Our canteen and banquet customers serve coffee to hundreds of people at a time, with few staff.
We need a commercial twin coffee urn brewer for the counter: two coffee reservoirs, plus hot water for tea, plumbed in and hard-wired.

1. Brew 10 L or 5 L into either reservoir. The water for a full batch must be delivered within 5 minutes.
2. Brew 50 L an hour at 93 °C from mains water at 15 °C.
3. Hold coffee at 80 °C or more through a service, and show how much coffee and water is left.
4. Coffee taps must clear jugs 180 mm tall, and the hot-water tap pots 280 mm tall. A tap opens with one hand at 20 N or less, shuts itself when let go early, and can be left open.
5. Fit a space 1,000 mm wide, 600 mm deep and 900 mm high, with every moving part at its furthest reach.
6. Weigh 40 kg or less empty, so that two people can lift it.
7. Stand level on counters that are up to 8 mm out.
8. Connect to a 3/8 in flare water line, a 1/4 NPT overflow pipe, a 3/4 in drain hose and a 120/240 V supply with neutral and earth on a 35 A breaker.
9. Never build pressure, flood the counter or heat dry, even if one control fails.
10. Withstand 50 N from a hand on anything that stands up or reaches out, 100 N hung on a tap, and a 156 N pull on the cord.
11. Meet NSF/ANSI 4 for hygiene and UL 197 for electrical safety. Coffee passages must take a brush.
12. Volume is 1,500 a year, at a works cost of 1,100 dollars or less.

We are a sheet-metal and welding shop. Our folder takes 1,000 mm, and the budget allows press tools for one large part. Plastic and cast parts are bought to our drawings.

---

**Heat and volume within one breaker**

Heating 50 L an hour from 15 to 93 °C takes 50 × 4.19 × 78 / 3,600 = 4.5 kW, plus losses from the walls. A 35 A breaker loaded to 80% gives 28 A, or 6.7 kW at 240 V. Two immersion heaters of 3,325 W use nearly all of that, and their 6.65 kW could heat 73 L an hour without losses.

I size each reservoir for 11.4 L, to leave room above the 10 L batch.

**One hot bath for everything**

Each reservoir could have its own heater and thermostat beside a separate boiler. That adds two heaters and takes their power from brewing. Instead, both reservoirs hang in one open tank of hot water, which supplies the brew and the tea and keeps the coffee warm.

The bath holds about 80 L. Ten litres of cold refill would cool it by 10 × 78 / 80 ≈ 10 °C with the heaters off, and by about half that with them on. The price is a first heat-up of 80 × 4.19 × 78 / 6.65 ≈ 3,900 s, over an hour.

The reservoirs are 282 mm across, and 11.4 L stands 188 mm deep. At 220 mm across it would stand over 300 mm deep and push the urn past 900 mm. The tank is 864 mm wide, so its longest bend fits the folder.

**A thin tank that carries its water**

A plain tank of 2 mm sheet would weigh about 8 kg more than one of 1.21 mm. Even without ribs, the urn would then come to about 41 kg. I use 1.21 mm 304 stainless with four channels under the floor and two ribs inside each long wall.

Water 367 mm deep presses on the floor with 3.6 kPa. An inner channel carries a strip 204 mm wide across 350 mm: 0.73 × 350² / 8 = 11,200 N·mm, or about 35 MPa at its edges, without help from the floor.

The front ribs also back the hot-water tap. A 100 N load hangs 82 mm from the wall, and the ribs take its moment at about 13 MPa.

**One pump and one spout for two reservoirs**

Two fixed sprayers would need a second pump, or valves and pipes across the decks that must be moved before a funnel lifts out. One pump and a swinging spout serve both sides and save cost.

The pivot stands 146 mm behind the line of the reservoirs, which are 264 mm to each side. That gives a reach of √(264² + 146²) = 302 mm and a swing of 61° each way. Milled dogs inside the pivot stop the spout over each well.

A 50 N load at the outlet makes 15.1 N·m. The tube, 15 × 1.2 mm, then sees 15,100 / 166 = 91 MPa. Sideways against a stop, the dogs bear on each other at about 92 MPa.

The shield round the outlet passes 44 mm above the lid knobs. The outlet is some 260 mm above the overflow level, so nothing siphons back through the spout.

**Funnels that lift out hot**

Each funnel is moulded in polypropylene with its handle in one piece, so there is no joint to trap coffee. It rests in a support ring on the deck. A wire stand holds the paper off the floor, and a star under the cover spreads the water. Both sides use the same set.

**Taps that snap shut or stay open**

A plug cock would slide against its seal in coffee. Here a silicone cup is pressed on a conical seat by a spring. The cup's thin wall folds as the stem lifts, so nothing slides and the spring stays dry.

The handle's foot measures 4.5 mm from pin to sole and 8 mm from pin to side. Pulled right down, it rests on its side and holds the valve 3.5 mm open. Released early, it springs back. The spring's 17 N, acting 6.5 mm from the pin against a grip at 39.5 mm, asks for about 3 N at the hand, before friction and the cup.

Each coffee tap has a screwed cap in line with its inlet. With bonnet and cup out, a brush passes straight through.

**Levels, filling and failures**

A glass on each tap's shank shows the level, and a small cock shuts it off for cleaning.

A probe calls for water. Its relay keeps the heaters off until water has touched it, and a separate 130 °C cut-out breaks both heater lines. A standpipe sets the highest level at 470 mm above the counter.

If the thermostat sticks, the bath boils off 6.65 / 2,257 = 2.9 g/s of steam. Two louvres in the tank's back, with mouths of about 84 × 3.8 mm, pass that at under 0.1 kPa. Plain slots would blow it straight out at hand height; the louvres turn it down.

With the mains shut, an 11.4 L batch lowers the bath by 65 mm. From the probe's tip at 453 mm that leaves 388 mm, still above the pump's intake at 354 mm.

With one relay, a pump that sticks on would fill an empty reservoir to the funnel in 13.5 / 2.3 = 5.9 minutes, then flood the counter with scalding water. So the control board has a second relay in the pump's line. The start switch sets off its own timer, which works without the controller's program. It opens after 5.2 minutes on a full batch and 2.6 on a half, or 12 L and 6 L at the pump's rated flow.

**Processes for 1,500 a year**

- Tank, panels and hood are punched or laser cut, folded and welded. This volume doesn't pay for panel tools.
- The press tools for one large part go to the reservoirs, 3,000 a year, because a drawn cup has no seam to scrub. The blank is about 2.1 times the cup's diameter, so it is drawn in stages with an anneal. The bottom corner has a radius of 32 mm.
- One deck design serves both sides, turned half round.
- Tap bodies are investment cast in stainless, with stock on seats and threads.
- Legs and feet are die-cast zinc, nickel plated.
- Nuts and bonnets are chromed brass and stay out of the coffee.
- Gaskets are cut from silicone sheet and sponge.
- Heaters, pump, valves, switches, thermostats, glasses and fittings are bought. The control board is made to its own layout.

**Order of assembly**

1. Weld the tank and test it for leaks. Fit legs, feet, drain and overflow.
2. Weld each reservoir to its deck and outlet, then lower it onto its gasket. Start the deck screws, tighten the shank nuts at the wall, then tighten the deck.
3. Fit taps, gauges and thermometer.
4. Build heaters, pump and controls on one panel and screw it over the middle of the tank.
5. Connect the riser and the hood's earth lead. Fit hood and spout.
6. Test earth and insulation, fill, heat and set the batch time, which is reached from the front. Then fit the front cover and knob and add the funnels.

**Check against the brief**

1. Batch: met by size, 13.5 L below the funnel. Time: 10 / 2.3 = 4.3 minutes at the pump's rated flow, plus the time for what the grounds soak up; to be tested.
2. 50 L an hour: the heaters have the power for it before losses. The bath dips by about 5 °C during a batch, so even from the thermostat's top setting of 96 °C it ends below 93 °C. The controller must hold back the refill until the pump stops, and the hourly rate be worked out again. Then both are to be tested together.
3. Holding 80 °C: to be tested. A full batch lies below the bath's normal level. Coffee shows from 11.3 L, just under the brace round the glass, down to 2.3 L, and water down to 40 mm below the probe's tip. What lies lower is hidden, so this is missed there. Before release, each glass must show its level down to the tap's inlet, and still take a brush. Where a lower port, its cock and the brush's way can go has to be worked out; the model doesn't have them yet.
4. Clearance: met, 200 mm under the coffee taps and 322 mm under the water tap. Hand force: to be tested.
5. Space: met, 868 mm wide, 518 mm deep with a tap open, and 803 mm high with the feet out, or 849 mm with a lid lifted too.
6. Mass: estimated at 34.5 kg, to be weighed.
7. Levelling: met, 10 mm.
8. Connections: met. The heaters draw 27.7 A; pump, valve and controls add less than 1 A on one line, most of it only during a batch.
9. Failures: to be tested on a filled urn, with the controller's program. If the first pump relay sticks, the second stops a full batch at 5.2 × 2.3 = 12 L, and an empty reservoir holds 13.5 L below the funnel. A half batch stops at 6 L, which leaves room for 7.5 L of old coffee. Nothing yet stops a start with the spout between the wells or over a closed lid, or a full batch onto more than 3.5 L of coffee, or 1.5 L if the first relay sticks. Each can flood the counter, so this is missed until interlocks are added.
10. Loads: to be tested. Tube, stops and ribs are worked out above; the welds, the wall at the coffee taps and the cord's pull are not, and must be before release.
11. Standards: to be tested. A brush has yet to be tried in the gauge cocks' 3 mm ports. The inlet's dip tube ends under water behind a check valve, so an approved backflow preventer must be added.
12. Cost: not costed. The single pump and spout, the shared deck and press tools for a single large part serve it.

A stuck thermostat boils the bath until someone turns off the power switch, a stuck contactor until someone switches off at the building's breaker, and the steam can scald. The louvres turn the jet down behind the urn, away from hands. A label beside the thermostat knob gives the warning, and the installer writes the breaker's number on it. The hazard remains until a second cut-out, which the model doesn't have yet, breaks the heater lines when the bath boils.

Some weak spots stay open. The lifted cup leaves a gap of only 1.7 mm, which coarse grounds could block; if they do, the chamber must be widened. The tapped collars have walls of 0.6 mm, to be proved by torque. The water tap's handle pin gets warm, to be measured against UL 197. The floor channels leave 80 mm for wiping underneath, and the drain valve's handle 38 mm; the valve must move if NSF/ANSI 4 asks for more.

design.py (build123d, millimetres) builds the pieces and their assembly, and ends with product, the parts list, where each made piece names the folder of its shop programs. Its other words: bodies: what moves as one, the first standing still; joins: how the copies of a body hold; joints: a tree, each at 0 in the pose drawn; loose: taken away before the rest moves; stops: copies that meet at the end of a range; followers: pushed along until they touch; springs: their two ends; cables: drawn only; order: each copy with the way it comes from, and how far; show: about six seconds of the product at work; carries: the load of its use; yearly: how many are made in a year; spec: the ratings, loads, sizes and flows of such a product. Part 1 of 3:

FILE: design.py
"""Twin coffee urn brewer: two reservoirs in a hot-water tank, fed by a pump through a swing spout."""
from math import acos, atan2, cos, degrees, hypot, radians, sin, tan

from build123d import *


# Sheet and seals
T, THIN = 1.21, 0.91  # 18 and 20 gauge stainless, bent at one thickness
SEAL, SPONGE, SEAL_GAP = 2, 2.4, 1.6  # solid and sponge silicone sheet, and the gap that either is squeezed to
SINK, SPONGE_SINK = (SEAL_GAP - SEAL) / 2, (SEAL_GAP - SPONGE) / 2  # a gasket is drawn free, about the middle of its gap
SCREW_HOLE, COLLAR_H = 4.5, 1.3  # M4 screws go into drawn and tapped collars
PIPE, PIPE_CORE = (16.66, 1.337), 15.5  # G3/8 pipe thread at every wall fitting, and its tap drill for a two-thirds thread
WALL_HOLE, GROMMET_HOLE, STEM_D, STUD_FOOT = 18, 14, 6.35, 0.8
OUTLET_HOLE, DECK_HOLE = 19.5, 5.5  # play for a reservoir's weldment in the welded tank

# Tank
TANK_W, TANK_D, TANK_H, FLANGE = 864, 350, 403, 24
LEG_H, LEG_X, LEG_Y, LEG_END, LEG_FLOOR, PAD_H, WASHER_T = 102, 358, 125, 19, 52, 2, 2
FOOT_THREAD, FOOT_TOP = (18, 1.5), 37
LEGS = [(x, y) for x in (-LEG_X, LEG_X) for y in (-LEG_Y, LEG_Y)]
LEG_TOP = LEG_H - T - WASHER_T
RAIL_W, RAIL_H, FLOOR_RAIL_W, FLOOR_RAIL_H, FLOOR_RAILS = 52, 12, 56, 22, (-LEG_X, -50, 50, LEG_X)
RIB, WALL_RIB_L, WALL_RIB_X, PANEL_RIB_L = (3, 20), TANK_H - 10, 17.5, 130
FRONT, RIM_Z = -TANK_D / 2, LEG_H + TANK_H
OPEN_Y = TANK_D / 2 - FLANGE
URN_X, COFFEE_Z, WATER_Z = 264, 237, 359
FAUCETS = [(-URN_X, COFFEE_Z), (URN_X, COFFEE_Z), (0, WATER_Z)]
OVERFLOW, THERMOMETER = (-356, COFFEE_Z), (353, 421)
DRAIN = (0, 110)
VENT, VENTS = (90, 10, 5), [(x, RIM_Z - 16) for x in (-URN_X, URN_X)]  # steam louvres in the back, above the overflow, which open downward

# Decks and reservoirs
DECK_Z, DECK_Y, DECK_LIP = RIM_Z + SEAL_GAP + T, TANK_D / 2 + 2, 11.5
HOOD_X, HOOD_H = 95, 131
PANEL_X, UPSTAND_H = 91, 14  # each deck turns up inside the hood and keeps spills out
DECK_OUT, DECK_IN = TANK_W / 2 + 2 - URN_X, URN_X - PANEL_X - 0.8
DECK_HOLES = [(-154.5, -125.5), (-154.5, 43.5), (-144.5, 162.5), (39, 162.5), (154.5, 125.5), (154.5, -43.5), (119.5, -162.5), (-39, -162.5)]
DECK_SCREWS = [(side * (x - URN_X), side * y) for side in (1, -1) for x, y in DECK_HOLES]
URN_R, URN_CORNER, URN_FLOOR, URN_TOP = 141, 32, COFFEE_Z + 12, DECK_Z + 10
BOSS_D, TUBE_D, TUBE_WALL, TUBE_BEND = 22, 12.7, 1.2, 19
SOCKET_L, SOCKET_DEEP, SOCKET_D, OUTLET_SOCKET_D, RECESS_D = 26, 18, 28, 30, 27
TUBE_Y = FRONT + T + SOCKET_DEEP
OUTLET_L, STANDPIPE = -TUBE_Y - 5, (36, RIM_Z - 35 - COFFEE_Z)

# Funnels, with heights from the deck
WALL, SUPPORT_R, SUPPORT_H, FUNNEL_R, FUNNEL_H = 3, 154, 56, 143, 98
LIP_R, LIP_X, HANDLE_W, HANDLE_END, FUNNEL_TURN = 167, 119, 27, 291, 4
BRIM_R, BRIM_Y = 125, -30  # the rim widens toward the handle and spreads its pull
HANDLE_TOP = [(212, FUNNEL_H, 85), (264, 46, 20), (284, 44, 6), (301, 0)]
COLLAR_Z, COLLAR_TOP, COLLAR_RIBS, WELL_Z, COVER_WALL = 130, 149, 72, 115, 2.5
LID_R, LID_H, LID_CORNER, LID_Z = 50, 6.5, 2, 156
SPRAY_SCREWS = [(18 * cos(radians(a)), 18 * sin(radians(a))) for a in (90, 210, 330)]
STAND_R, STAND_ARC, STAND_Z, STAND_WIRE, STAND_ARM, STAND_BEND = 80, 359.5, -12.46, 3, 86, 6

# Faucets and gauges, from the tank wall and the shank's axis
BORE, NUT_AF, SHANK_AF, NOSE_D, GAUGE_S, UNION_S, RING_S, FAUCET_S = 10, 29, 22, 17, 29, 44, 47.8, 82
UNION_THREAD, BONNET_THREAD, CLEAN_THREAD = (22, 1.5), (27, 1), (12, 1)
BASE_THREAD, GAUGE_THREAD = (9.73, 0.907), (14, 1)  # the base has an R1/8 taper pipe thread and no seat, so it is tightened until it faces front
INLET_Y, CLEAN_Y, BODY_TOP, BONNET_Z, BONNET_TOP, PIN_Z, PIN_D = 30, 15.5, 21, 13, 23, 27.5, 2.5
BONNET_AF, GRIP_Z, GRIP_W, STEM_R = 30, 39.5, 41, 3
OPEN_LIFT = 3.5  # of the stem, when a handle lies open
HEEL = (4.6, -2)  # the edge of the web behind a handle's foot, which meets the stem
HEEL_STOP = degrees(acos(STEM_R / hypot(*HEEL)) + atan2(HEEL[1], HEEL[0]))
CHAMBER_R, CUP_RIM_R, CAP_RECESS = 10.5, 11.6, (15, 1.15)  # seats of the cup's rim and of the clean-out cap's O-ring
SPRING_Z, SPRING_D, SPRING_WIRE, SPRING_FREE = -4.5, 9.5, 1, 35
RING_WIRE, RING_ARC = 1.6, 300
GLASS_LONG, GLASS_SHORT, BASE_Z, BASE_FLOOR, BASE_TOP, BASE_AF, SHIELD_Z, BRACE_Z = 178, 102, 12, 38, 47, 21, 40, 202
BRACE_PIN, BRACE_HOLE, BRACE_DEEP = 2, 1.9, 8.5  # a barbed pin, with its own diameter of nylon all round it
COCK_Z, LEVER_X, SLOT_W, SLOT_ENDS, CAP_TAKE_UP = 25, 19.5, 6.35, (17, 12), 1
SHIELD_SET = GAUGE_THREAD[1] / 2  # a shield is turned up to half a turn either way to face front, and set with thread lock
COCK_D, COCK_TURN, COCK_RING_X, STOP_X, STOP_L, STOP_SLOT = 8, 90, 3.55, 8, 10, 3  # a pin in a cross slot stops the cock and keeps it in
COCK_NECK, COCK_STEP, COCK_LEAD = 9, 6.1, 1.4  # the bore's mouth is wider, so that the O-ring passes the pin's hole freely, and a 20 degree cone leads it in
STOP_FLOOR = (COCK_Z - BASE_Z - STOP_L) * cos(radians(COCK_TURN / 2)) - PIN_D / 2 * sin(radians(COCK_TURN / 2))
GLASSES = [GLASS_LONG, GLASS_LONG, GLASS_SHORT]

# Spout, from its pivot on the hood
SPOUT_Y, SPOUT_D, SPOUT_WALL, SPOUT_BEND = 146, 15, 1.2, 22.5
REACH, SWING = hypot(URN_X, SPOUT_Y), degrees(atan2(URN_X, SPOUT_Y))
SHIELD_FLOOR, SHIELD_R, SHIELD_RIBS = 92, 56.5, 6
SPOUT_PATH = [(0, -2), (0, 63.5), (-REACH, 154), (-REACH, SHIELD_FLOOR + 4)]
SWIVEL_THREAD, TIP_THREAD, SWIVEL_BORE, SPOUT_NUT_AF = (24, 1), (30, 1.5), 18, 32
SWIVEL_END, BARB_TOP, BASE_RIM, BASE_END, DOG_H, DOG_ANGLE = -22, -16.5, 5.5, -26, 6, 90 - SWING / 2
DOG_EDGE = (12 * sin(radians(DOG_ANGLE)), 12 * cos(radians(DOG_ANGLE)))

# Hood and controls, with heights from the deck
HOOD_Y, HOOD_FOOT, HOOD_FLANGE, HEADER_OUT, HEADER_H, FASCIA_T = -175.5, 0.5, 18, 7, 25, 0.4
BRACKET_Y, REAR_Y = HOOD_Y + THIN, DECK_Y - THIN
REAR_SCREWS, REAR_FLANGE = [(-81, 14), (81, 14)], 30
LOUVRE = (108, 20, 5)
LOUVRES = [(y, z) for y in (-108, 14) for z in (59, 85.5, 112)]
SWITCHES = [(-65, 104, 0), (0, 111, 90), (65, 104, 0)]  # power, batch, start
LAMP, KNOB, COVER_SCREWS = (0, 93), (65, 55), [(-85, 93), (85, 93)]
LABEL, LABEL_SIZE = (-30, 40), (84, 44)  # warns of steam and names the building's breaker
SHAFT_R, SHAFT_FLAT, HUB_Z, CLIP_T, CLIP_L = 3, 1.5, 3.5, 0.3, 8  # the knob is pushed on a 6 mm D-shaft, over a spring clip
COVER_WINDOWS = [(x, z, 22, 37) for x, z, turn in SWITCHES if not turn] + [(0, 104, 38, 36.5)]
RAIL_SCREWS = [(x, y) for x in (-82, 82) for y in (-125, -45, 45, 125)]
END_SCREWS = [(-83, -159), (35, -159), (83, 159), (-35, 159)]  # draw the panel's ends onto the rim, at the front through the bracket's foot
PANEL_SCREWS = RAIL_SCREWS + END_SCREWS
PUMP_Y, PUMP_OUT, HEATERS, POCKET = 62, 36, [(-33, -32), (33, -32)], (0, -14.5)
PUMP_KNEE, PUMP_LEAN, HOSE_BEND, BARB_END, BARB_NECK = 12, 40, 40, -44, -39  # the pump's spigot leans toward the spout
PUMP_HOLES = [(x, y) for x in (-37, 37) for y in (-37, 37)]
HEATER_HOLES = [(x, y) for x in (-20, 20) for y in (-20, 20)]
CONTACTOR, SUPPLY, LIMIT, BLOCK = (-36, -102), (36, -118), (36, -82), (-58, 116)
EARS = {CONTACTOR: (0, 36.5), SUPPLY: (28, 0), BLOCK: (0, 28), LIMIT: (28, 0)}
SPACER_H = 10  # keeps them off the hot panel
PROBE, BULB, DIP = (-55, 8), (55, 8), (56, 138)
EARTH, BONDS, HOOD_BOND, TANK_BOND = (-79, 153), [(-82, 85), (82, 0), (82, 85)], (-70, 60), (-82, 0)  # earth studs: the supply's own, then two lugs each at most
LUG_T, WASHER_H, NUT_H, TANK_STUD_HOLE = 0.8, 0.5, 3.2, 7
VALVE_Z, VALVE_EARS, GLAND, BREAKER = 50, 16, (-51, 36), (-60, 100)
CORD_D, CORD_OUT, ELBOW_R, CORE_D = 22, 25, 18, 5.5  # three cores of 8 AWG and an earth, in an M32 elbow gland
CORES = [(-4.6, 0), (0, -4.6), (4.6, 0), (0, 4.6)]  # line, line, neutral, and the thinner earth on the inside of the bend
BLOCK_SIZE, POLES, ENTRY_Z, ENTRY_DEEP = (30, 40, 30), (-10, 0, 10), 22, 6  # the cores go into the terminal block from behind
WIRE_BEND = 3.3  # the radius of every bend in a lead, in diameters
COPPER_D, COPPER_WALL, DIP_L, RISER_L, RISER_Y, CLIP_Z = 9.53, 0.8, 360, 360, 190, 300
TOWER_W, TOWER_H, TOWER_WALL, TOWER_Y, TOWER_HOLE = 50.8, 127, 3, (122, 165), 24.5  # cut from 2 x 5 in tube
COLLAR_FOOT = TOWER_H - HOOD_H
BOARD, BOARD_SIZE, STANDOFF_H = (-28, 46), (100, 74, 1.6), 8
BOARD_HOLES = [(x, y) for x in (-45, 45) for y in (-32, 32)]
TRIMMER, TRIMMER_HOLE = (-40, 0), 4  # sets the brew time, from the front with the cover off
BOARD_PLUGS = {"J1": (-36, 29), "J2": (-34, -29), "J3": (-20, -29), "J4": (-6, -29), "J5": (41, 11.43)}
PLUG_PITCH, MAINS_PITCH = 2.5, 7.62
PUMP_SCREWS = [(x, PUMP_Y + y) for x, y in PUMP_HOLES]
HEATER_SCREWS = [(u + x, v + y) for u, v in HEATERS for x, y in HEATER_HOLES]
UNIT_SCREWS = [(x + side * u, y + side * v) for (x, y), (u, v) in EARS.items() for side in (-1, 1)]
VALVE_SCREWS = [(DIP[0], VALVE_Z + side * VALVE_EARS) for side in (-1, 1)]
REAR_LOUVRE, REAR_LOUVRES = (60, 14, 5), [(0, z) for z in (60, 82, 104)]

CUT, KEEP = Mode.SUBTRACT, Mode.INTERSECT
OUT, BACK, RIGHT, DOWN = Rot(90, 0, 0), Rot(-90, 0, 0), Rot(0, 90, 0), Rot(180, 0, 0)  # turn z to -y, +y, +x, -z
DRAIN_AXIS = Pos(0, 0, -20)
SPIGOT = Pos(0, PUMP_OUT, PUMP_KNEE) * Rot(-PUMP_LEAN, 0, 0)


def outline(*corners, on=Plane.XZ):
    """A face through corners (u, v), or (u, v, radius) where one is rounded."""
    with BuildSketch(on) as sketch:
        Polygon(*[corner[:2] for corner in corners], align=None)
        for u, v, radius in (corner for corner in corners if len(corner) == 3):
            fillet(sketch.vertices().sort_by_distance((u, v, 0))[0], radius)
    return sketch.sketch


def fold(on, t, start, end, *corners):
    """Adds bent sheet along its middle line, from start to end along the plane's normal."""
    with BuildSketch(on.offset(start)) as sketch:
        with BuildLine():
            FilletPolyline(*corners, radius=1.5 * t)
        trace(line_width=t)
    extrude(sketch.sketch, end - start, dir=on.z_dir)


def rod(d, z0, z1, mode=Mode.ADD):
    with Locations((0, 0, (z0 + z1) / 2)):
        Cylinder(d / 2, z1 - z0, mode=mode)


def bore(d, z0, z1):
    rod(d, z0, z1, CUT)


def block(width, depth, z0, z1, at=(0, 0), mode=Mode.ADD):
    with Locations((*at, (z0 + z1) / 2)):
        Box(width, depth, z1 - z0, mode=mode)


def hexagon(flats, z0, z1, mode=Mode.ADD):
    with BuildSketch(Plane.XY.offset(z0)) as sketch:
        RegularPolygon(flats / 2, 6, major_radius=False)
    extrude(sketch.sketch, z1 - z0, mode=mode)


def collars(places):
    """M4 collars, drawn along z from the sheet's face at each place."""
    with Locations(*places):
        rod(4 + T, 0, T + COLLAR_H)
        bore(4, 0, T + COLLAR_H)


def louvres(places, size, t):
    """Louvres that rise along z from the sheet's face and open toward -y."""
    length, width, high = size
    with BuildPart() as wedge:
        extrude(outline((-width / 2, 0), (width / 2, 0), (-width / 2, high), on=Plane.YZ), length, both=True)
        extrude(outline((-length / 2, 0), (length / 2, 0), (length / 2 - high, high), (high - length / 2, high)), width, both=True, mode=KEEP)
    add([place * wedge.part for place in places])
    add([place * Pos(0, 0, -t) * wedge.part for place in places], mode=CUT)


def bent_tube(d, wall, radius, *corners, on=Plane.YZ):
    with BuildPart() as part:
        with BuildLine(on) as path:
            FilletPolyline(*corners, radius=radius)
        with BuildSketch(Plane(path.wire() @ 0, z_dir=path.wire() % 0)):
            Circle(d / 2)
            if wall:
                Circle(d / 2 - wall, mode=CUT)
        sweep(path=path.wire())
    return part.part


def ring(outer, inner, length):
    with BuildPart() as part:
        rod(outer, 0, length)
        bore(inner, 0, length)
    return part.part


def on_wall(x, z, out=0):
    """A place on the tank's front, with z pointing outward."""
    return Pos(x, FRONT - out, z) * OUT


# ---- Tank: origin in the middle of the floor's underside

def make_tank_shell():
    x, top, y = (TANK_W - T) / 2, TANK_H - T / 2, TANK_D / 2 - T
    with BuildPart() as part:
        fold(Plane.XZ, T, -y, y, (-x, TANK_H - 2 * T), (-x, T / 2), (x, T / 2), (x, TANK_H - 2 * T))
        for side in (-1, 1):
            fold(Plane.XZ, T, 0.3 - OPEN_Y, OPEN_Y - 0.3, (side * x, TANK_H - FLANGE), (side * x, top), (side * (TANK_W / 2 - FLANGE), top))
        collars([Pos(u, v, TANK_H) * DOWN for u, v in DECK_SCREWS if abs(u) > URN_X and abs(v) < OPEN_Y])
        with Locations(*LEGS):
            bore(9, 0, T)
        with Locations(DRAIN):
            bore(TUBE_D, 0, T)
    return part.part


def tank_wall():
    with BuildPart() as part:
        fold(Plane.YZ, T, -TANK_W / 2, TANK_W / 2, (FRONT + T / 2, 0), (FRONT + T / 2, TANK_H - T / 2), (-OPEN_Y, TANK_H - T / 2))
        collars([Pos(x, y, TANK_H) * DOWN for x, y in DECK_SCREWS + END_SCREWS if y < -OPEN_Y])
    return part.part


def make_tank_back():
    """Drawn at the front; it is turned half round for the back."""
    with BuildPart() as part:
        add(tank_wall())
        louvres([on_wall(x, z - LEG_H) for x, z in VENTS], VENT, T)
    return part.part


def make_tank_front():
    with BuildPart() as part:
        add(tank_wall())
        for d, places in ((OUTLET_HOLE, FAUCETS[:2]), (WALL_HOLE, [FAUCETS[2], OVERFLOW, THERMOMETER])):
            with Locations(*[on_wall(x, z - LEG_H) for x, z in places]):
                bore(d, -T, 0)
    return part.part


def make_cross_rail():
    x = (RAIL_W - T) / 2
    with BuildPart() as part:
        fold(Plane.XZ, T, -OPEN_Y, OPEN_Y, (-x, -RAIL_H), (-x, -T / 2), (x, -T / 2), (x, -RAIL_H))
        collars([Pos(u + HOOD_X, v) * DOWN for u, v in DECK_SCREWS + PANEL_SCREWS if abs(u + HOOD_X) < x and abs(v) < OPEN_Y])
    return part.part


def make_floor_rail():
    """A channel under the floor from wall to wall, which carries the water or a pair of legs"""
    x, y, low = (FLOOR_RAIL_W - T) / 2, TANK_D / 2, -FLOOR_RAIL_H
    with BuildPart() as part:
        fold(Plane.XZ, T, -y, y, (-x, low), (-x, -T / 2), (x, -T / 2), (x, low))
        extrude(outline((-y, 0), (y, 0), (y, -3), (y - 22, low), (22 - y, low), (-y, -3), on=Plane.YZ), FLOOR_RAIL_W, both=True, mode=KEEP)
        with Locations((0, -LEG_Y), (0, LEG_Y)):
            bore(9, -T, 0)
    return part.part


def flat_bar(length):
    with BuildPart() as part:
        block(*RIB, 0, length)
    return part.part


def make_wall_rib():
    """Two stand inside each long wall; at the front they back the water faucet's nut"""
    return flat_bar(WALL_RIB_L)


def make_leg_boss():
    with BuildPart() as part:
        revolve(outline((0, 0), (10, 0), (10, 17.5), (9.5, 18), (0, 18)), Axis.Z)
        bore(6.8, 0, 14)
        bore(8, 0, 11.5)
    return part.part


def leg_casting():
    with BuildPart() as part:
        revolve(outline((7.9, LEG_END), (11.5, LEG_END, 1), (16.5, LEG_TOP), (14, LEG_TOP), (11.2, LEG_FLOOR + 4, 1.5), (4.7, LEG_FLOOR + 4),
                        (4.5, LEG_FLOOR), (7.3, LEG_FLOOR, 0.6)), Axis.Z)
    return part.part


def make_leg():
    with BuildPart() as part:
        add(leg_casting())
        bore(16.5, LEG_END, FOOT_TOP + 5)
        bore(FOOT_THREAD[0], LEG_END, FOOT_TOP + 2)
    return part.part


def make_foot(stock=0):
    r = FOOT_THREAD[0] / 2
    with BuildPart() as part:
        revolve(outline((0, PAD_H), (16.5, PAD_H), (16.4, 5.5, 1.2), (r + 0.8, 6, 2.5), (r + 0.7, 11), (r + 1.5 * stock, 11), (r + stock, FOOT_TOP - 1),
                        (r - 1 + stock, FOOT_TOP), (6.2, FOOT_TOP), (5.5, 5.5, 1.5), (0, 5.5)), Axis.Z)
    return part.part


def make_socket(d=SOCKET_D):
    r = d / 2
    with BuildPart() as part:
        revolve(outline((0, 0), (r - 0.3, 0), (r, -0.3), (r, 4 - SOCKET_L), (10, 4 - SOCKET_L), (10, -SOCKET_L), (0, -SOCKET_L)), Axis.Z)
        bore(TUBE_D + 0.1, -SOCKET_L, 0)
        bore(PIPE_CORE, -SOCKET_DEEP, 0)
        bore(PIPE[0], 2.5 - SOCKET_DEEP, 0)
    return part.part


def make_outlet_socket():
    """Its recess holds the gasket while the reservoir is lowered in; its rim then bears on the wall"""
    with BuildPart() as part:
        add(make_socket(OUTLET_SOCKET_D))
        bore(RECESS_D, -SEAL_GAP, 0)
    return part.part


def make_wall_gasket():
    return ring(RECESS_D + 0.4, 21, SEAL)


def make_standpipe():
    return bent_tube(TUBE_D, TUBE_WALL, TUBE_BEND, (0, 0), (STANDPIPE[0], 0), STANDPIPE)


def make_overflow_nut():
    with BuildPart() as part:
        revolve(outline((0, 0), (14.5, 0), (17, 1), (17, 7), (14.5, 8), (0, 8)), Axis.Z)
        hexagon(NUT_AF, 0, 8, KEEP)
        bore(PIPE[0], 0, 8)
    return part.part


# ---- Decks and reservoirs: origin on the reservoir's axis

def make_deck():
    x, y, inner = T / 2 - DECK_OUT, DECK_Y - T / 2, DECK_IN - T / 2
    with BuildPart() as part:
        fold(Plane.YZ, T, 2 * T - DECK_OUT, DECK_IN - 2 * T, (-y, -DECK_LIP), (-y, -T / 2), (y, -T / 2), (y, -DECK_LIP))
        fold(Plane.XZ, T, 2 * T - DECK_Y, DECK_Y - 2 * T, (x, -DECK_LIP), (x, -T / 2), (inner, -T / 2), (inner, UPSTAND_H))
        for side in (-1, 1):  # the upstand ends short of the hood's flanges
            block(2 * T, 4, -T, UPSTAND_H, at=(DECK_IN - T, side * (DECK_Y - 2)), mode=CUT)
        bore(2 * URN_R + 0.3, -T, 0)  # the reservoir's rim is expanded into it before welding
        with Locations(*DECK_HOLES):
            bore(DECK_HOLE, -T, 0)
    return part.part

def frame_gasket(x0, x1, window_x, holes):
    with BuildPart() as part:
        with BuildSketch():
            with Locations(((x0 + x1) / 2, 0)):
                Rectangle(x1 - x0, TANK_D)
            RectangleRounded(2 * window_x, 2 * OPEN_Y, 3, mode=CUT)
            with Locations(*holes):
                Circle(3, mode=CUT)
        extrude(amount=SPONGE)
    return part.part


def make_deck_gasket():
    return frame_gasket(URN_X - TANK_W / 2, URN_X - PANEL_X - 0.3, URN_X - HOOD_X - RAIL_W / 2, DECK_HOLES)


def make_reservoir():
    high = URN_TOP - URN_FLOOR
    with BuildPart() as part:
        revolve(outline((0, 0), (URN_R, 0, URN_CORNER), (URN_R, high), (URN_R - THIN, high), (URN_R - THIN, THIN, URN_CORNER - THIN), (0, THIN)), Axis.Z)
        bore(BOSS_D - 4, 0, THIN)
    return part.part

def make_drain_boss():
    """Origin on the outlet tube's axis; its spigot is welded flush into the reservoir's floor."""
    top = URN_FLOOR - COFFEE_Z
    with BuildPart() as part:
        rod(BOSS_D, -10, top)
        rod(BOSS_D - 4.1, top, top + THIN)
        bore(14, -7, top + THIN)
        with Locations(OUT):
            bore(TUBE_D + 0.1, 0, BOSS_D)
    return part.part


def make_outlet_tube():
    return ring(TUBE_D, TUBE_D - 2 * TUBE_WALL, OUTLET_L)


# ---- Funnel set: origin on the deck

def make_funnel_support():
    r, h, w = SUPPORT_R, SUPPORT_H, COVER_WALL
    with BuildPart() as part:
        revolve(outline((r, 0), (r - 0.5, 15, 8), (139.5, 17, 2), (138.5, h, 2), (128, h), (128, h - w), (135.7, h - w, 1), (136.7, 2), (138.2, 2), (138.5, 14.6, 1),
                        (r - w - 0.4, 12.7, 5.5), (r - w, 0)), Axis.Z)  # the inner wall runs on down inside the reservoir's rim
        with BuildPart(mode=Mode.PRIVATE) as rib:
            extrude(outline((138, 16), (142.5, 16), (138.7, h - 3), (137.5, h - 3)), 1.2, both=True)
        add([rib.part.rotate(Axis.Z, angle) for angle in (-45, 135)])
    return part.part


def handle_roof(start, inset):
    """The side view of all that lies under the funnel's rim and handle, less inset."""
    with BuildSketch(Plane.YZ) as sketch:
        add(outline((-start, FUNNEL_H), *[(-s, *rest) for s, *rest in HANDLE_TOP], (-HANDLE_TOP[-1][0], -80), (-start, -80), on=Plane.XY))
        if inset:
            offset(amount=-inset, kind=Kind.INTERSECTION)
    return sketch.sketch


def make_funnel():
    h, seat = FUNNEL_H, SUPPORT_H

    def handle(inset, taper):
        with BuildPart() as body:
            side, end = HANDLE_W / 2 - 1.15 * inset, 1.15 * inset - HANDLE_END
            half = [(side, -120), (side, end, side - 2)]
            plan = outline(*[(-x, *rest) for x, *rest in half], *half[::-1], on=Plane.XY.offset(h))
            extrude(plan, -h, taper=taper)
            extrude(handle_roof(100, inset), LIP_X, both=True, mode=KEEP)
        return body.part

    def lip(inset, top, lean):
        with BuildPart() as body:
            revolve(outline((0, top), (LIP_R - inset, top), (LIP_R - inset - lean, h - 9), (0, h - 9)), Axis.Z, 180)
            x = LIP_X - inset
            extrude(outline((-x, top), (x, top), (x - lean, h - 9), (lean - x, h - 9)), LIP_R, both=True, mode=KEEP)
        return body.part

    with BuildPart() as part:
        add([handle(0, 0.6), lip(0, h, 0.2)])
        add([handle(WALL, -0.6), lip(2.6, h - WALL, -0.15)], mode=CUT)
        low = seat + 0.5  # the handle's webs bear on the ledge
        under = outline((-100, low), (-146, low, 20), (-190, 74, 35), (-241, 26), (-310, 26), (-310, -10), (-100, -10), on=Plane.YZ)
        extrude(under, LIP_X, both=True, mode=CUT)
        revolve(outline((0, h), (FUNNEL_R, h), (FUNNEL_R, h - WALL), (140, h - WALL, 1), (137, seat, 3), (126, seat, 1), (100, -14, 8),
                        (8, -28, 2), (7.6, -36), (0, -36)), Axis.Z)
        with Locations((0, BRIM_Y)):
            rod(2 * BRIM_R, h - WALL, h)
        revolve(outline((0, h), (137.2, h), (134.2, seat + WALL, 1), (123.9, seat + WALL, 4), (97.8, -11.3, 5), (5.4, -25.2, 3), (5, -36), (0, -36)), Axis.Z, mode=CUT)
    return part.part


def make_funnel_cover():
    h, w, top = FUNNEL_H, COVER_WALL, LID_Z - THIN
    with BuildPart() as part:
        revolve(outline((141.5, h), (141.1, 112, 4), (59.5, COLLAR_Z), (50.4, COLLAR_Z), (50, COLLAR_TOP), (48.6, COLLAR_TOP), (48.4, top, 1.5), (38, top, 2),
                        (37, WELL_Z + w, 2), (7, WELL_Z + w), (7, WELL_Z), (39.5, WELL_Z, 4), (40.5, top - w, 1), (46.2, top - w, 1), (47.8, COLLAR_Z - w, 2),
                        (59.2, COLLAR_Z - w), (134, 111.1), (134.5, h - 6), (135.9, h - 6), (136.2, 110.6), (138.6, 110), (139, h)), Axis.Z)
        with BuildSketch(Plane.XY.offset(COLLAR_Z)):
            with PolarLocations(50.4, COLLAR_RIBS):
                Rectangle(2.2, 2.4)
        extrude(amount=COLLAR_TOP - COLLAR_Z - 0.5, taper=1)
        with Locations(*SPRAY_SCREWS):
            bore(4, WELL_Z, WELL_Z + w)
    return part.part


def make_sprayhead():
    """A twelve-pointed star on three posts; origin where they meet the well."""
    with BuildPart() as part:
        revolve(outline((0, -12), (24, -12), (58, -16), (58, -18), (24, -14), (0, -14)), Axis.Z)
        points = [((34 if k % 2 else 60) * cos(radians(15 * k)), (34 if k % 2 else 60) * sin(radians(15 * k)), 2) for k in range(24)]
        extrude(outline(*points, on=Plane.XY), 20, both=True, mode=KEEP)
        with Locations(*[(x, y, -6) for x, y in SPRAY_SCREWS]):
            Cone(3.6, 3.4, 12)
            Cone(1.25, 1.45, 12, mode=CUT)
    return part.part


def make_lid():
    r, t = LID_R, THIN
    with BuildPart() as part:
        revolve(outline((0, 0), (r, 0, LID_CORNER + t), (r, -LID_H), (r - t, -LID_H), (r - t, -t, LID_CORNER), (0, -t)), Axis.Z)
        bore(SCREW_HOLE, -t, 0)
    return part.part


def make_lid_knob():
    with BuildPart() as part:
        revolve(outline((1.75, 0), (5.5, 0), (6.2, 11.5, 1.5), (15.3, 12.5, 0.6), (15.3, 14.8, 0.8), (8, 15.5, 30), (0, 15.5), (0, 12.5), (1.55, 12.5)), Axis.Z)
    return part.part


def wire_ring(r, wire, arc):
    with BuildPart() as part:
        with BuildSketch(Plane.XZ):
            with Locations((r, 0)):
                Circle(wire / 2)
        revolve(axis=Axis.Z, revolution_arc=arc)
    return part.part


def make_stand_ring():
    return wire_ring(STAND_R, STAND_WIRE, STAND_ARC)


def make_stand_arm():
    return bent_tube(STAND_WIRE, 0, STAND_BEND, (STAND_ARM, 0), (0, 0), (0, STAND_ARM), on=Plane.XY)


# ---- Shanks and gauges

def make_shank():
    """Origin in the wall's outer face; the gauge stands on +y."""
    r, nose, groove = PIPE[0] / 2, NOSE_D / 2, RING_S + RING_WIRE / 2
    with BuildPart() as part:
        revolve(outline((0, -15), (r - 1, -15), (r, -14), (r, 12), (7, 12), (7, 15), (11, 15), (13, 16), (13, 40), (11, 41), (nose, 41),
                        (nose, groove - 1.85), (nose - 0.8, groove - 1.85), (nose - 0.8, groove), (nose, groove), (nose, 51),
                        (nose - 5 * tan(radians(30)), 56), (0, 56)), Axis.Z)
        hexagon(SHANK_AF, -15, 56, KEEP)
        bore(BORE, -15, 56)
        with Locations(Pos(0, 0, GAUGE_S) * BACK):
            bore(BASE_THREAD[0], 0, SHANK_AF)
    return part.part


def make_shank_nut():
    with BuildPart() as part:
        revolve(outline((0, 3), (17, 3), (17, 10), (14.5, 11), (0, 11)), Axis.Z)
        hexagon(NUT_AF, 3, 11, KEEP)
        revolve(outline((0, 0), (19.5, 0), (19.5, 2.2), (18.7, 3), (0, 3)), Axis.Z)
        bore(PIPE[0], 0, 11)
    return part.part


def make_union_nut():
    with BuildPart() as part:
        revolve(outline((0, 0), (13, 0), (14, 1), (14, 5), (17, 6.5), (17, 16), (14.5, 17), (0, 17)), Axis.Z)
        hexagon(NUT_AF, 0, 17, KEEP)
        bore(NOSE_D + 0.5, 0, 3)
        bore(20.5, 3, 17)
        bore(UNION_THREAD[0], 5.5, 17)
    return part.part


def make_c_ring():
    return wire_ring(NOSE_D / 2, RING_WIRE, RING_ARC)


def make_gauge_base():
    r, end = BASE_THREAD[0] / 2, BASE_Z - 1.5
    with BuildPart() as part:
        revolve(outline((0, 5.3), (r - 0.6, 5.3), (r, 5.9), (r, end), (4.2, end), (4.2, BASE_Z), (12, BASE_Z), (12, BASE_TOP - 0.5), (11.5, BASE_TOP), (0, BASE_TOP)), Axis.Z)
        block(BASE_AF, 30, 0, BASE_TOP, mode=KEEP)
        bore(4, 0, BASE_TOP)
        bore(13, BASE_FLOOR, BASE_TOP)
        bore(GAUGE_THREAD[0], SHIELD_Z - SHIELD_SET, BASE_TOP)
        with Locations(Pos(0, 0, COCK_Z) * RIGHT):
            bore(COCK_D, -5.5, BASE_AF)
            bore(COCK_NECK, COCK_STEP, BASE_AF)
            with Locations((0, 0, COCK_STEP - COCK_LEAD / 2)):
                Cone(COCK_D / 2, COCK_NECK / 2, COCK_LEAD, mode=CUT)
        with Locations((STOP_X, 0)):
            bore(PIN_D, BASE_Z, COCK_Z)
    return part.part


def make_gauge_cock():
    """A quarter-turn plug, drawn half way shut; origin at its port. The floor of its cross slot meets the stop pin at either end."""
    r, near, far, head = COCK_D / 2 - 0.02, COCK_RING_X - 0.65, COCK_RING_X + 0.65, BASE_AF / 2 + 0.3
    neck, step = COCK_NECK / 2 - 0.05, COCK_STEP + 0.4
    with BuildPart() as part:
        revolve(outline((0, -4.5), (r - 0.4, -4.5), (r, -4.1), (r, near), (3.25, near), (3.25, far), (r, far), (r, step - COCK_LEAD), (neck, step), (neck, head),
                        (5, head), (5, 22.2), (4.2, 23), (0, 23)), Axis.Z)
        block(COCK_D, 2 * COCK_D, STOP_X - STOP_SLOT / 2, STOP_X + STOP_SLOT / 2, at=(STOP_FLOOR + COCK_D / 2, 0), mode=CUT)
        with Locations(Rot(0, 0, COCK_TURN / 2) * RIGHT):
            bore(3, -5, 5)
        with Locations(Rot(0, 0, COCK_TURN / 2) * Pos(0, 0, LEVER_X) * OUT):
            bore(PIN_D, -6, 6)
    return part.part


def slotted_tube(glass):
    r, length = GAUGE_THREAD[0] / 2, glass - 1 - CAP_TAKE_UP
    low, high = SLOT_ENDS[0], length - SLOT_ENDS[1]
    with BuildPart() as part:
        revolve(outline((5.5, 0), (r - 0.6, 0), (r, 0.6), (r, length - 0.6), (r - 0.6, length), (5.5, length)), Axis.Z)
        with BuildSketch(Plane.XZ):
            SlotCenterPoint((0, (low + high) / 2), (0, high), SLOT_W)
        extrude(amount=r, mode=CUT)
    return part.part


def make_long_shield():
    return slotted_tube(GLASS_LONG)


def make_short_shield():
    return slotted_tube(GLASS_SHORT)


def make_gauge_washer():
    return ring(12.6, 6.4, SEAL)


def make_gauge_cap():
    """Origin at its thread's inner end, which stays clear of the shield, so that it can be tightened on any glass."""
    with BuildPart() as part:
        revolve(outline((0, -6), (8.5, -6), (8.5, -1.4), (8.1, -1.4), (8.1, -0.6), (8.5, -0.6), (8.5, 4.8), (7.3, 6), (0, 6)), Axis.Z)
        bore(1.5, 0, 6)
        bore(13, 0, 2.2)
        bore(GAUGE_THREAD[0], -6, 0)
    return part.part


def make_gauge_brace():
    with BuildPart() as part:
        with BuildSketch():
            Circle(9.5)
            add(outline((-2, 0), (2, 0), (2, GAUGE_S - 13, 4), (3.2, GAUGE_S - 9, 4), (3.8, GAUGE_S - STUD_FOOT), (-3.8, GAUGE_S - STUD_FOOT), (-3.2, GAUGE_S - 9, 4), (-2, GAUGE_S - 13, 4), on=Plane.XY))
            Circle(7.3, mode=CUT)
        extrude(amount=3, both=True)
        with Locations(BACK):
            bore(BRACE_HOLE, GAUGE_S - BRACE_DEEP, GAUGE_S)
    return part.part


# ---- Faucet: origin where inlet and outlet axes cross

def faucet_chamber(s=0, past=1):
    """Outlet, seat, and the bore and ledge for the cup, less stock s."""
    ledge = BODY_TOP - SEAL_GAP + s
    with BuildPart() as room:
        revolve(outline((0, -37), (BORE / 2 - s, -37), (BORE / 2 - s, -9.5 + s), (8.5 - s, -6 + s), (CHAMBER_R - s, 6.5), (CHAMBER_R - s, ledge), (CUP_RIM_R - s, ledge),
                        (CUP_RIM_R - s, BODY_TOP + past), (0, BODY_TOP + past)), Axis.Z)
    return room.part


def faucet_inlet(s=0, past=1):
    """The way in, with the 60 degree cone for the shank's nose."""
    mouth = NOSE_D / 2 - tan(radians(30))
    cone = INLET_Y - (mouth - BORE / 2) / tan(radians(30))
    with BuildPart() as room:
        revolve(outline((0, 0), (BORE / 2 - s, 0), (BORE / 2 - s, cone), (mouth - s, INLET_Y), (mouth - s, INLET_Y + past), (0, INLET_Y + past), on=Plane.XY), Axis.Y)
    return room.part


def faucet(clean_out, stock=0):
    """With stock, the casting: threads, bores and seat are left to be cut."""
    s, top, union = stock, BONNET_THREAD[0] / 2, UNION_THREAD[0] / 2
    crown = [(top + s, 12.5), (top + s, BODY_TOP + s)] if s else [(12.75, 12.5), (12.75, 14.5), (top, 14.5), (top, 18.25), (12.75, 19), (12.75, BODY_TOP)]
    with BuildPart() as part:
        revolve(outline((0, -37), (8.25, -37, 1), (8.25, -28, 20), (14.2, 12.5), *crown, (0, BODY_TOP + s)), Axis.Z)
        revolve(outline((0, 0), (9.75, 0), (9.75, 19), (union + s, 20.25 + s), (union + s, INLET_Y - 1), (union - 1 + s, INLET_Y + s), (0, INLET_Y + s), on=Plane.XY), Axis.Y)
        if clean_out:
            with Locations(OUT):
                rod(17.5, 0, CLEAN_Y + s)
        add([faucet_chamber(s), faucet_inlet(s)], mode=CUT)
        if clean_out and not s:
            with Locations(OUT):
                bore(CLEAN_THREAD[0], 0, CLEAN_Y)
                bore(CAP_RECESS[0], CLEAN_Y - CAP_RECESS[1], CLEAN_Y)
    return part.part


def make_coffee_faucet():
    return faucet(True)


def make_water_faucet():
    return faucet(False)


def make_bonnet():
    with BuildPart() as part:
        revolve(outline((0, BONNET_Z), (15, BONNET_Z), (16.6, BONNET_Z + 1.5), (16.6, 18.5), (15, 21.5, 4), (12, BONNET_TOP), (0, BONNET_TOP)), Axis.Z)
        hexagon(BONNET_AF, BONNET_Z, BONNET_TOP, KEEP)
        bore(6.4, BODY_TOP, BONNET_TOP)
        bore(26, BONNET_Z, BODY_TOP)
        bore(BONNET_THREAD[0], BONNET_Z, 19.2)
    return part.part


def make_stem():
    with BuildPart() as part:
        revolve(outline((0, SPRING_Z - 2), (5.1, SPRING_Z - 2), (5.6, SPRING_Z - 1.5), (5.6, SPRING_Z), (STEM_R, SPRING_Z), (STEM_R, PIN_Z + 2.8), (2.3, PIN_Z + 3.5), (0, PIN_Z + 3.5)), Axis.Z)
        with Locations(Pos(0, 0, PIN_Z) * RIGHT):
            bore(PIN_D, -4, 4)
    return part.part


def make_seat_cup():
    """A bell: the bonnet clamps its rim, its nose shuts the seat, and the thin shoulder between them folds as the stem lifts."""
    r, rim, low = CHAMBER_R + 0.1, CUP_RIM_R - 0.1, BODY_TOP - SEAL_GAP + SINK
    with BuildPart() as part:
        revolve(outline((0, -9.4), (5.6, -9.4), (7, -8), (7, 7), (r, 11), (r, low), (rim, low), (rim, low + SEAL), (r - 1.2, low + SEAL), (r - 1.2, 11), (5.1, 6.2),
                        (5.1, SPRING_Z + 0.5), (5.6, SPRING_Z), (5.6, SPRING_Z - 1.5), (5.1, SPRING_Z - 2), (0, SPRING_Z - 2)), Axis.Z)
    return part.part


def make_faucet_spring():
    """A coil, drawn as the ring that it fills"""
    return ring(SPRING_D, SPRING_D - 2 * SPRING_WIRE, BODY_TOP - SPRING_Z)


def make_faucet_handle(drilled=True):
    """Origin on the pin. The foot's corners lift the stem; past the front one it lies open. Pushed back, its heel meets the stem, and it springs shut."""
    sole, grip = BONNET_TOP - PIN_Z, GRIP_Z
    with BuildPart() as part:
        with BuildSketch(Plane.XZ):
            with Locations((0, 28)):
                Ellipse(14.5, 22)
                Ellipse(10.7, 17, mode=CUT)
            with Locations((0, grip + 10)):
                Rectangle(40, 20, mode=CUT)
        extrude(amount=2, both=True)
        with BuildPart() as bar:
            with BuildSketch(Plane.XZ):
                with Locations((0, grip)):
                    SlotOverall(GRIP_W, 8)
            extrude(amount=3.5, both=True, taper=1)
            fillet(bar.edges().group_by(Axis.Y)[0], 2.4)
        with BuildSketch(Plane.XZ.offset(-3.5)):
            with Locations((0, grip)):
                SlotOverall(GRIP_W - 5, 3)
        extrude(amount=4.5, taper=1, mode=CUT)
        with BuildPart() as foot:
            extrude(outline((-8, sole), (8, sole), (8, 9, 2), (-8, 9, 2)), 8, both=True, taper=0.6)
            extrude(outline((-4.1, -8), (4.1, -8), (4.1, 5.3, 1), (-4.1, 5.3, 1), on=Plane.XZ.offset(9)), 9 + HEEL[0], dir=(0, 1, 0), taper=0.6, mode=CUT)
            block(7.8, 20, sole, HEEL[1], mode=CUT)
            extrude(outline((-8, sole, 1.5), (8, sole, 1.5), (8, 5, 2), (2, 9.5), (-2, 9.5), (-8, 5, 2), on=Plane.YZ), 9, both=True, mode=KEEP)
        if drilled:
            with Locations(RIGHT):
                bore(PIN_D + 0.2, -9, 9)
    return part.part


def make_clean_out_cap():
    """Its knurl is rolled on, but drawn plain"""
    r = CLEAN_THREAD[0] / 2
    with BuildPart() as part:
        revolve(outline((0, -5.7), (r - 0.6, -5.7), (r, -5.1), (r, -1.5), (5.3, -1.5), (5.3, 0), (9.5, 0), (9.5, 6), (8.5, 7), (0, 7)), Axis.Z)
        bore(12, 6.4, 7)
    return part.part


# ---- Spout: origin on the hood's top

def make_spout_base(stock=0):
    """With stock, as it is welded into the tower: its bore is reamed afterwards."""
    r, inner, low = SWIVEL_THREAD[0] / 2, SWIVEL_BORE / 2 - stock, COLLAR_FOOT
    with BuildPart() as part:
        revolve(outline((inner, BASE_END), (r, BASE_END), (r, low), (14.5, low), (14.5, -THIN), (11.3, -THIN),
                        (11.3, 2 - THIN), (r, 2 - THIN), (r, BASE_RIM - 0.6), (r - 0.6, BASE_RIM), (9.5, BASE_RIM), (inner, 4 - 3 * stock)), Axis.Z)
    return part.part


def dog(side, z):
    """Cuts all away from z to DOG_H above it but a sector on that side of y."""
    x, y = DOG_EDGE[0], side * DOG_EDGE[1]
    extrude(outline((0, 0), (x, y), (x, -side * 12), (-x, -side * 12), (-x, y), on=Plane.XY.offset(z)), DOG_H, dir=(0, 0, 1), mode=CUT)


def make_spout_barb():
    """Shuts the base from below; its dog stops the swivel's over either well"""
    r, shoulder = SWIVEL_BORE / 2 - 0.04, SWIVEL_THREAD[0] / 2
    with BuildPart() as part:
        revolve(outline((0, BARB_END), (5.4, BARB_END), (6.6, BARB_NECK - 0.6), (6.6, BARB_NECK), (6.1, BARB_NECK), (6.1, BASE_END - 2), (shoulder, BASE_END - 2), (shoulder, BASE_END), (r, BASE_END), (r, BARB_TOP), (0, BARB_TOP)), Axis.Z)
        bore(9, BARB_END, 0)
        dog(1, BARB_TOP - DOG_H)
    return part.part


def make_swivel():
    r = SWIVEL_BORE / 2 - 0.04
    with BuildPart() as part:
        revolve(outline((0, SWIVEL_END), (r - 0.4, SWIVEL_END), (r, SWIVEL_END + 0.4), (r, -7.65), (7.5, -7.65), (7.5, -5), (r, -5), (r, BASE_RIM), (10.5, BASE_RIM), (10.5, 7.5), (0, 7.5)), Axis.Z)
        bore(9, SWIVEL_END, 0)
        bore(SPOUT_D + 0.1, SPOUT_PATH[0][1], 7.5)
        dog(-1, SWIVEL_END)
    return part.part


def make_spout_nut():
    with BuildPart() as part:
        revolve(outline((0, 0), (16, 0), (19, 0.6), (19, 8.9), (16, 9.5), (0, 9.5)), Axis.Z)
        hexagon(SPOUT_NUT_AF, 0, 9.5, KEEP)
        bore(17, 0, 9.5)
        bore(23, 0, 7.8)
        bore(SWIVEL_THREAD[0], 0, 5.8)
    return part.part


def make_spout_tube():
    return bent_tube(SPOUT_D, SPOUT_WALL, SPOUT_BEND, *SPOUT_PATH)


def make_spout_tip():
    """Origin on the shield's floor."""
    r = TIP_THREAD[0] / 2
    with BuildPart() as part:
        revolve(outline((0, SEAL_GAP), (r - 1.4, SEAL_GAP), (r, 3), (r, 9), (r - 1, 10), (0, 10)), Axis.Z)
        bore(12, 0, 10)
        bore(SPOUT_D + 0.1, 4, 10)
    return part.part


def make_tip_gasket():
    return ring(26, 13, SEAL)

def make_spout_shield(tapped=True):
    with BuildPart() as part:
        revolve(outline((6, 0), (14, 0), (14.2, 12), (18.2, 12), (18.5, 0, 1), (SHIELD_R, -5), (SHIELD_R, -7), (18.5, -2.4), (6, -2.4)), Axis.Z)
        with BuildPart() as rib:
            extrude(outline((-1, -6), (1, -6), (0.7, 11), (-0.7, 11)), 53, both=True)
            extrude(outline((17.5, -1), (52.3, -5.4), (52, 6), (17.5, 10.5), on=Plane.YZ), 2, both=True, mode=KEEP)
        add([rib.part.rotate(Axis.Z, 360 * k / SHIELD_RIBS) for k in range(1, SHIELD_RIBS)])
        if tapped:
            bore(28.5, 0, 12)
            bore(TIP_THREAD[0], 2.5, 12)
    return part.part

# ---- Hood: origin in the middle of the component panel's top

def make_component_panel():
    y = DECK_Y - T / 2
    with BuildPart() as part:
        fold(Plane.YZ, T, -PANEL_X, PANEL_X, (-y, -DECK_LIP), (-y, -T / 2), (y, -T / 2), (y, -DECK_LIP))
        for side in (-1, 1):
            block(2 * HOOD_X - 3, T, -DECK_LIP, -3, at=(0, side * y))
        for d, places in ((92, [(0, PUMP_Y)]), (40, HEATERS), (GROMMET_HOLE, [PROBE, BULB, DIP]), (SCREW_HOLE, RAIL_SCREWS), (DECK_HOLE, END_SCREWS), (TANK_STUD_HOLE, [TANK_BOND])):
            with Locations(*places):
                bore(d, -T, 0)
        collars([Pos(*at) * DOWN for at in PUMP_SCREWS + HEATER_SCREWS + UNIT_SCREWS])
    return part.part


def make_panel_gasket():
    return frame_gasket(-PANEL_X, PANEL_X, HOOD_X - RAIL_W / 2, [*PANEL_SCREWS, TANK_BOND])


def make_heater_gasket():
    with BuildPart() as part:
        with BuildSketch():
            RectangleRounded(52, 52, 5)
            Circle(20, mode=CUT)
            with Locations(*HEATER_HOLES):
                Circle(SCREW_HOLE / 2, mode=CUT)
        extrude(amount=SEAL)
    return part.part


def make_pump_gasket():
    with BuildPart() as part:
        add(ring(117, 92, SPONGE))
        with Locations(*PUMP_HOLES):
            bore(SCREW_HOLE, 0, SPONGE)
    return part.part


def make_spout_tower():
    front, rear = TOWER_Y
    with BuildPart() as part:
        with BuildSketch(Plane.XZ.offset(-rear)):
            with Locations((0, TOWER_H / 2)):
                RectangleRounded(TOWER_W, TOWER_H, 2 * TOWER_WALL)
                RectangleRounded(TOWER_W - 2 * TOWER_WALL, TOWER_H - 2 * TOWER_WALL, TOWER_WALL, mode=CUT)
        extrude(amount=rear - front)
        with Locations((0, SPOUT_Y)):
            bore(TOWER_HOLE, TOWER_H - TOWER_WALL, TOWER_H)
    return part.part


def make_panel_rib():
    """Spans between the cross rails under the tower's front edge"""
    return flat_bar(PANEL_RIB_L)


def make_switch_bracket(drilled=True):
    y = BRACKET_Y + T / 2
    with BuildPart() as part:
        fold(Plane.YZ, T, -PANEL_X, PANEL_X, (y, HOOD_H - 3), (y, T / 2), (y + 20, T / 2))
        with Locations(*[Pos(x, BRACKET_Y, z) * OUT * Rot(0, 0, turn) for x, z, turn in SWITCHES]):
            block(18.2, 30.2, -T, 0, mode=CUT)
        with Locations(Pos(LAMP[0], BRACKET_Y, LAMP[1]) * OUT):
            block(30.2, 10.2, -T, 0, mode=CUT)
        for d, places in ((8.3, [KNOB]), (6, [(BOARD[0] + TRIMMER[0], BOARD[1] - TRIMMER[1])]), (4.2, [(BOARD[0] + u, BOARD[1] + v) for u, v in BOARD_HOLES])):
            with Locations(*[Pos(x, BRACKET_Y, z) * BACK for x, z in places]):
                bore(d, 0, T)
        collars([Pos(x, BRACKET_Y, z) * BACK for x, z in COVER_SCREWS])
        if drilled:
            with Locations(*END_SCREWS[:2]):
                bore(DECK_HOLE, 0, T)
    return part.part


def make_rear_panel():
    """Its side flanges brace it against a pull on the cord"""
    x, y, top = PANEL_X - 1 - T / 2, REAR_Y - T / 2, HOOD_H - 1.5
    with BuildPart() as part:
        fold(Plane.XY, T, 0, top, (-x, y - REAR_FLANGE), (-x, y), (x, y), (x, y - REAR_FLANGE))
        for d, places in ((32.5, [GLAND]), (10.3, [BREAKER]), (14, [(DIP[0], VALVE_Z)]), (SCREW_HOLE, VALVE_SCREWS)):
            with Locations(*[Pos(u, REAR_Y, z) * OUT for u, z in places]):
                bore(d, 0, T)
        collars([Pos(u, REAR_Y, z) * OUT for u, z in REAR_SCREWS])
        louvres([Plane((u, REAR_Y, z), (-1, 0, 0), (0, 1, 0)).location for u, z in REAR_LOUVRES], REAR_LOUVRE, T)
    return part.part


def make_hood():
    x, top, front, rear = HOOD_X - THIN / 2, HOOD_H - THIN / 2, HOOD_Y + THIN / 2, DECK_Y - THIN / 2
    with BuildPart() as part:
        fold(Plane.XZ, THIN, 2 * THIN - DECK_Y, -HOOD_Y - 2 * THIN, (-x, HOOD_FOOT), (-x, top), (x, top), (x, HOOD_FOOT))
        fold(Plane.YZ, THIN, 2 * THIN - HOOD_X, HOOD_X - 2 * THIN, (0, top), (rear, top), (rear, HOOD_H - HOOD_FLANGE))
        for side in (-1, 1):
            for y, high in ((front, HOOD_H - 2 * THIN), (rear, HOOD_H - HOOD_FLANGE - 4)):
                fold(Plane.XY, THIN, HOOD_FOOT, high, (side * x, 0), (side * x, y), (side * (HOOD_X - HOOD_FLANGE), y))
        with Locations(*[Pos(u, HOOD_Y, z) * BACK for u, z in COVER_SCREWS], *[Pos(u, DECK_Y, z) * OUT for u, z in REAR_SCREWS]):
            bore(SCREW_HOLE, 0, THIN)
        with Locations((0, SPOUT_Y)):
            bore(25.4, HOOD_H - THIN, HOOD_H)
        louvres([Plane((side * HOOD_X, v, z), (0, side, 0), (side, 0, 0)).location for side in (-1, 1) for v, z in LOUVRES], LOUVRE, THIN)
    return part.part


def cover_openings():
    with BuildSketch() as sketch:
        for x, z, width, high in COVER_WINDOWS:
            with Locations((x, z)):
                RectangleRounded(width, high, 1)
        with Locations(KNOB):
            Circle(8.5)
        with Locations(*COVER_SCREWS):
            Circle(SCREW_HOLE / 2)
    return sketch.sketch


def make_front_cover():
    """Drawn lying, inner face down."""
    with BuildPart() as part:
        block(2 * HOOD_X, HOOD_H - 0.6, 0, THIN, at=(0, HOOD_H / 2))
        extrude(cover_openings(), THIN, mode=CUT)
    return part.part


def make_header():
    """An angle that roofs the front cover; its leg is seam welded to the hood, so that drips stay outside."""
    y = THIN / 2 - HEADER_OUT
    with BuildPart() as part:
        fold(Plane.YZ, THIN, -HOOD_X, HOOD_X, (y, HEADER_H), (y, THIN / 2), (10, THIN / 2))
    return part.part


def make_fascia():
    with BuildPart() as part:
        with BuildSketch():
            with Locations((0, HOOD_H / 2)):
                RectangleRounded(2 * HOOD_X - 2, HOOD_H - 2, 1)
            add(cover_openings(), mode=CUT)
        extrude(amount=FASCIA_T)
    return part.part


def d_section(more, z=0):
    """The section of the thermostat's shaft at its flat, with more all round."""
    with BuildSketch(Plane.XY.offset(z)) as sketch:
        Circle(SHAFT_R + more)
        with Locations((0, SHAFT_FLAT + more + 2)):
            Rectangle(12, 4, mode=CUT)
    return sketch.sketch


def make_thermostat_knob():
    floor = HUB_Z + CLIP_L + 0.1
    with BuildPart() as part:
        revolve(outline((13, 0), (15, 0), (15, 1.6), (10.6, 3.2, 1), (9.3, 14, 0.8), (7.6, 14), (7.4, 13.4), (0, 13.4), (0, floor), (7.6, floor), (8.8, 1.6), (13, 0.3)), Axis.Z)
        extrude(outline((-3, -14.2), (0, -19), (3, -14.2), on=Plane.XY), 1.6)
        extrude(d_section(CLIP_T + 1.7, floor), floor - HUB_Z, dir=(0, 0, -1), taper=1)
        extrude(d_section(CLIP_T, HUB_Z), floor - HUB_Z, mode=CUT)
    return part.part


def make_control_board():
    with BuildPart() as part:
        block(*BOARD_SIZE[:2], 0, BOARD_SIZE[2])
        with Locations(*BOARD_HOLES):
            bore(3.2, 0, BOARD_SIZE[2])
        with Locations(TRIMMER):
            bore(TRIMMER_HOLE, 0, BOARD_SIZE[2])
    return part.part


def make_dip_tube():
    return ring(COPPER_D, COPPER_D - 2 * COPPER_WALL, DIP_L)


def make_riser_tube():
    return ring(COPPER_D, COPPER_D - 2 * COPPER_WALL, RISER_L)


# ---- Bought parts

def make_screw(d, length, head, high, socket=0):
    with BuildPart() as part:
        revolve(outline((0, -length), (d / 2, -length), (d / 2, 0), (head / 2, 0), (head / 2, high, 0.7 if socket else 0.6 * high), (0, high)), Axis.Z)
        if socket:
            hexagon(socket, high / 2, high, CUT)
        else:
            block(head / 2, head / 9, high / 2, high, mode=CUT)
            block(head / 9, head / 2, high / 2, high, mode=CUT)
    return part.part


def make_nut(d, flats, high):
    with BuildPart() as part:
        hexagon(flats, 0, high)
        bore(d, 0, high)
    return part.part
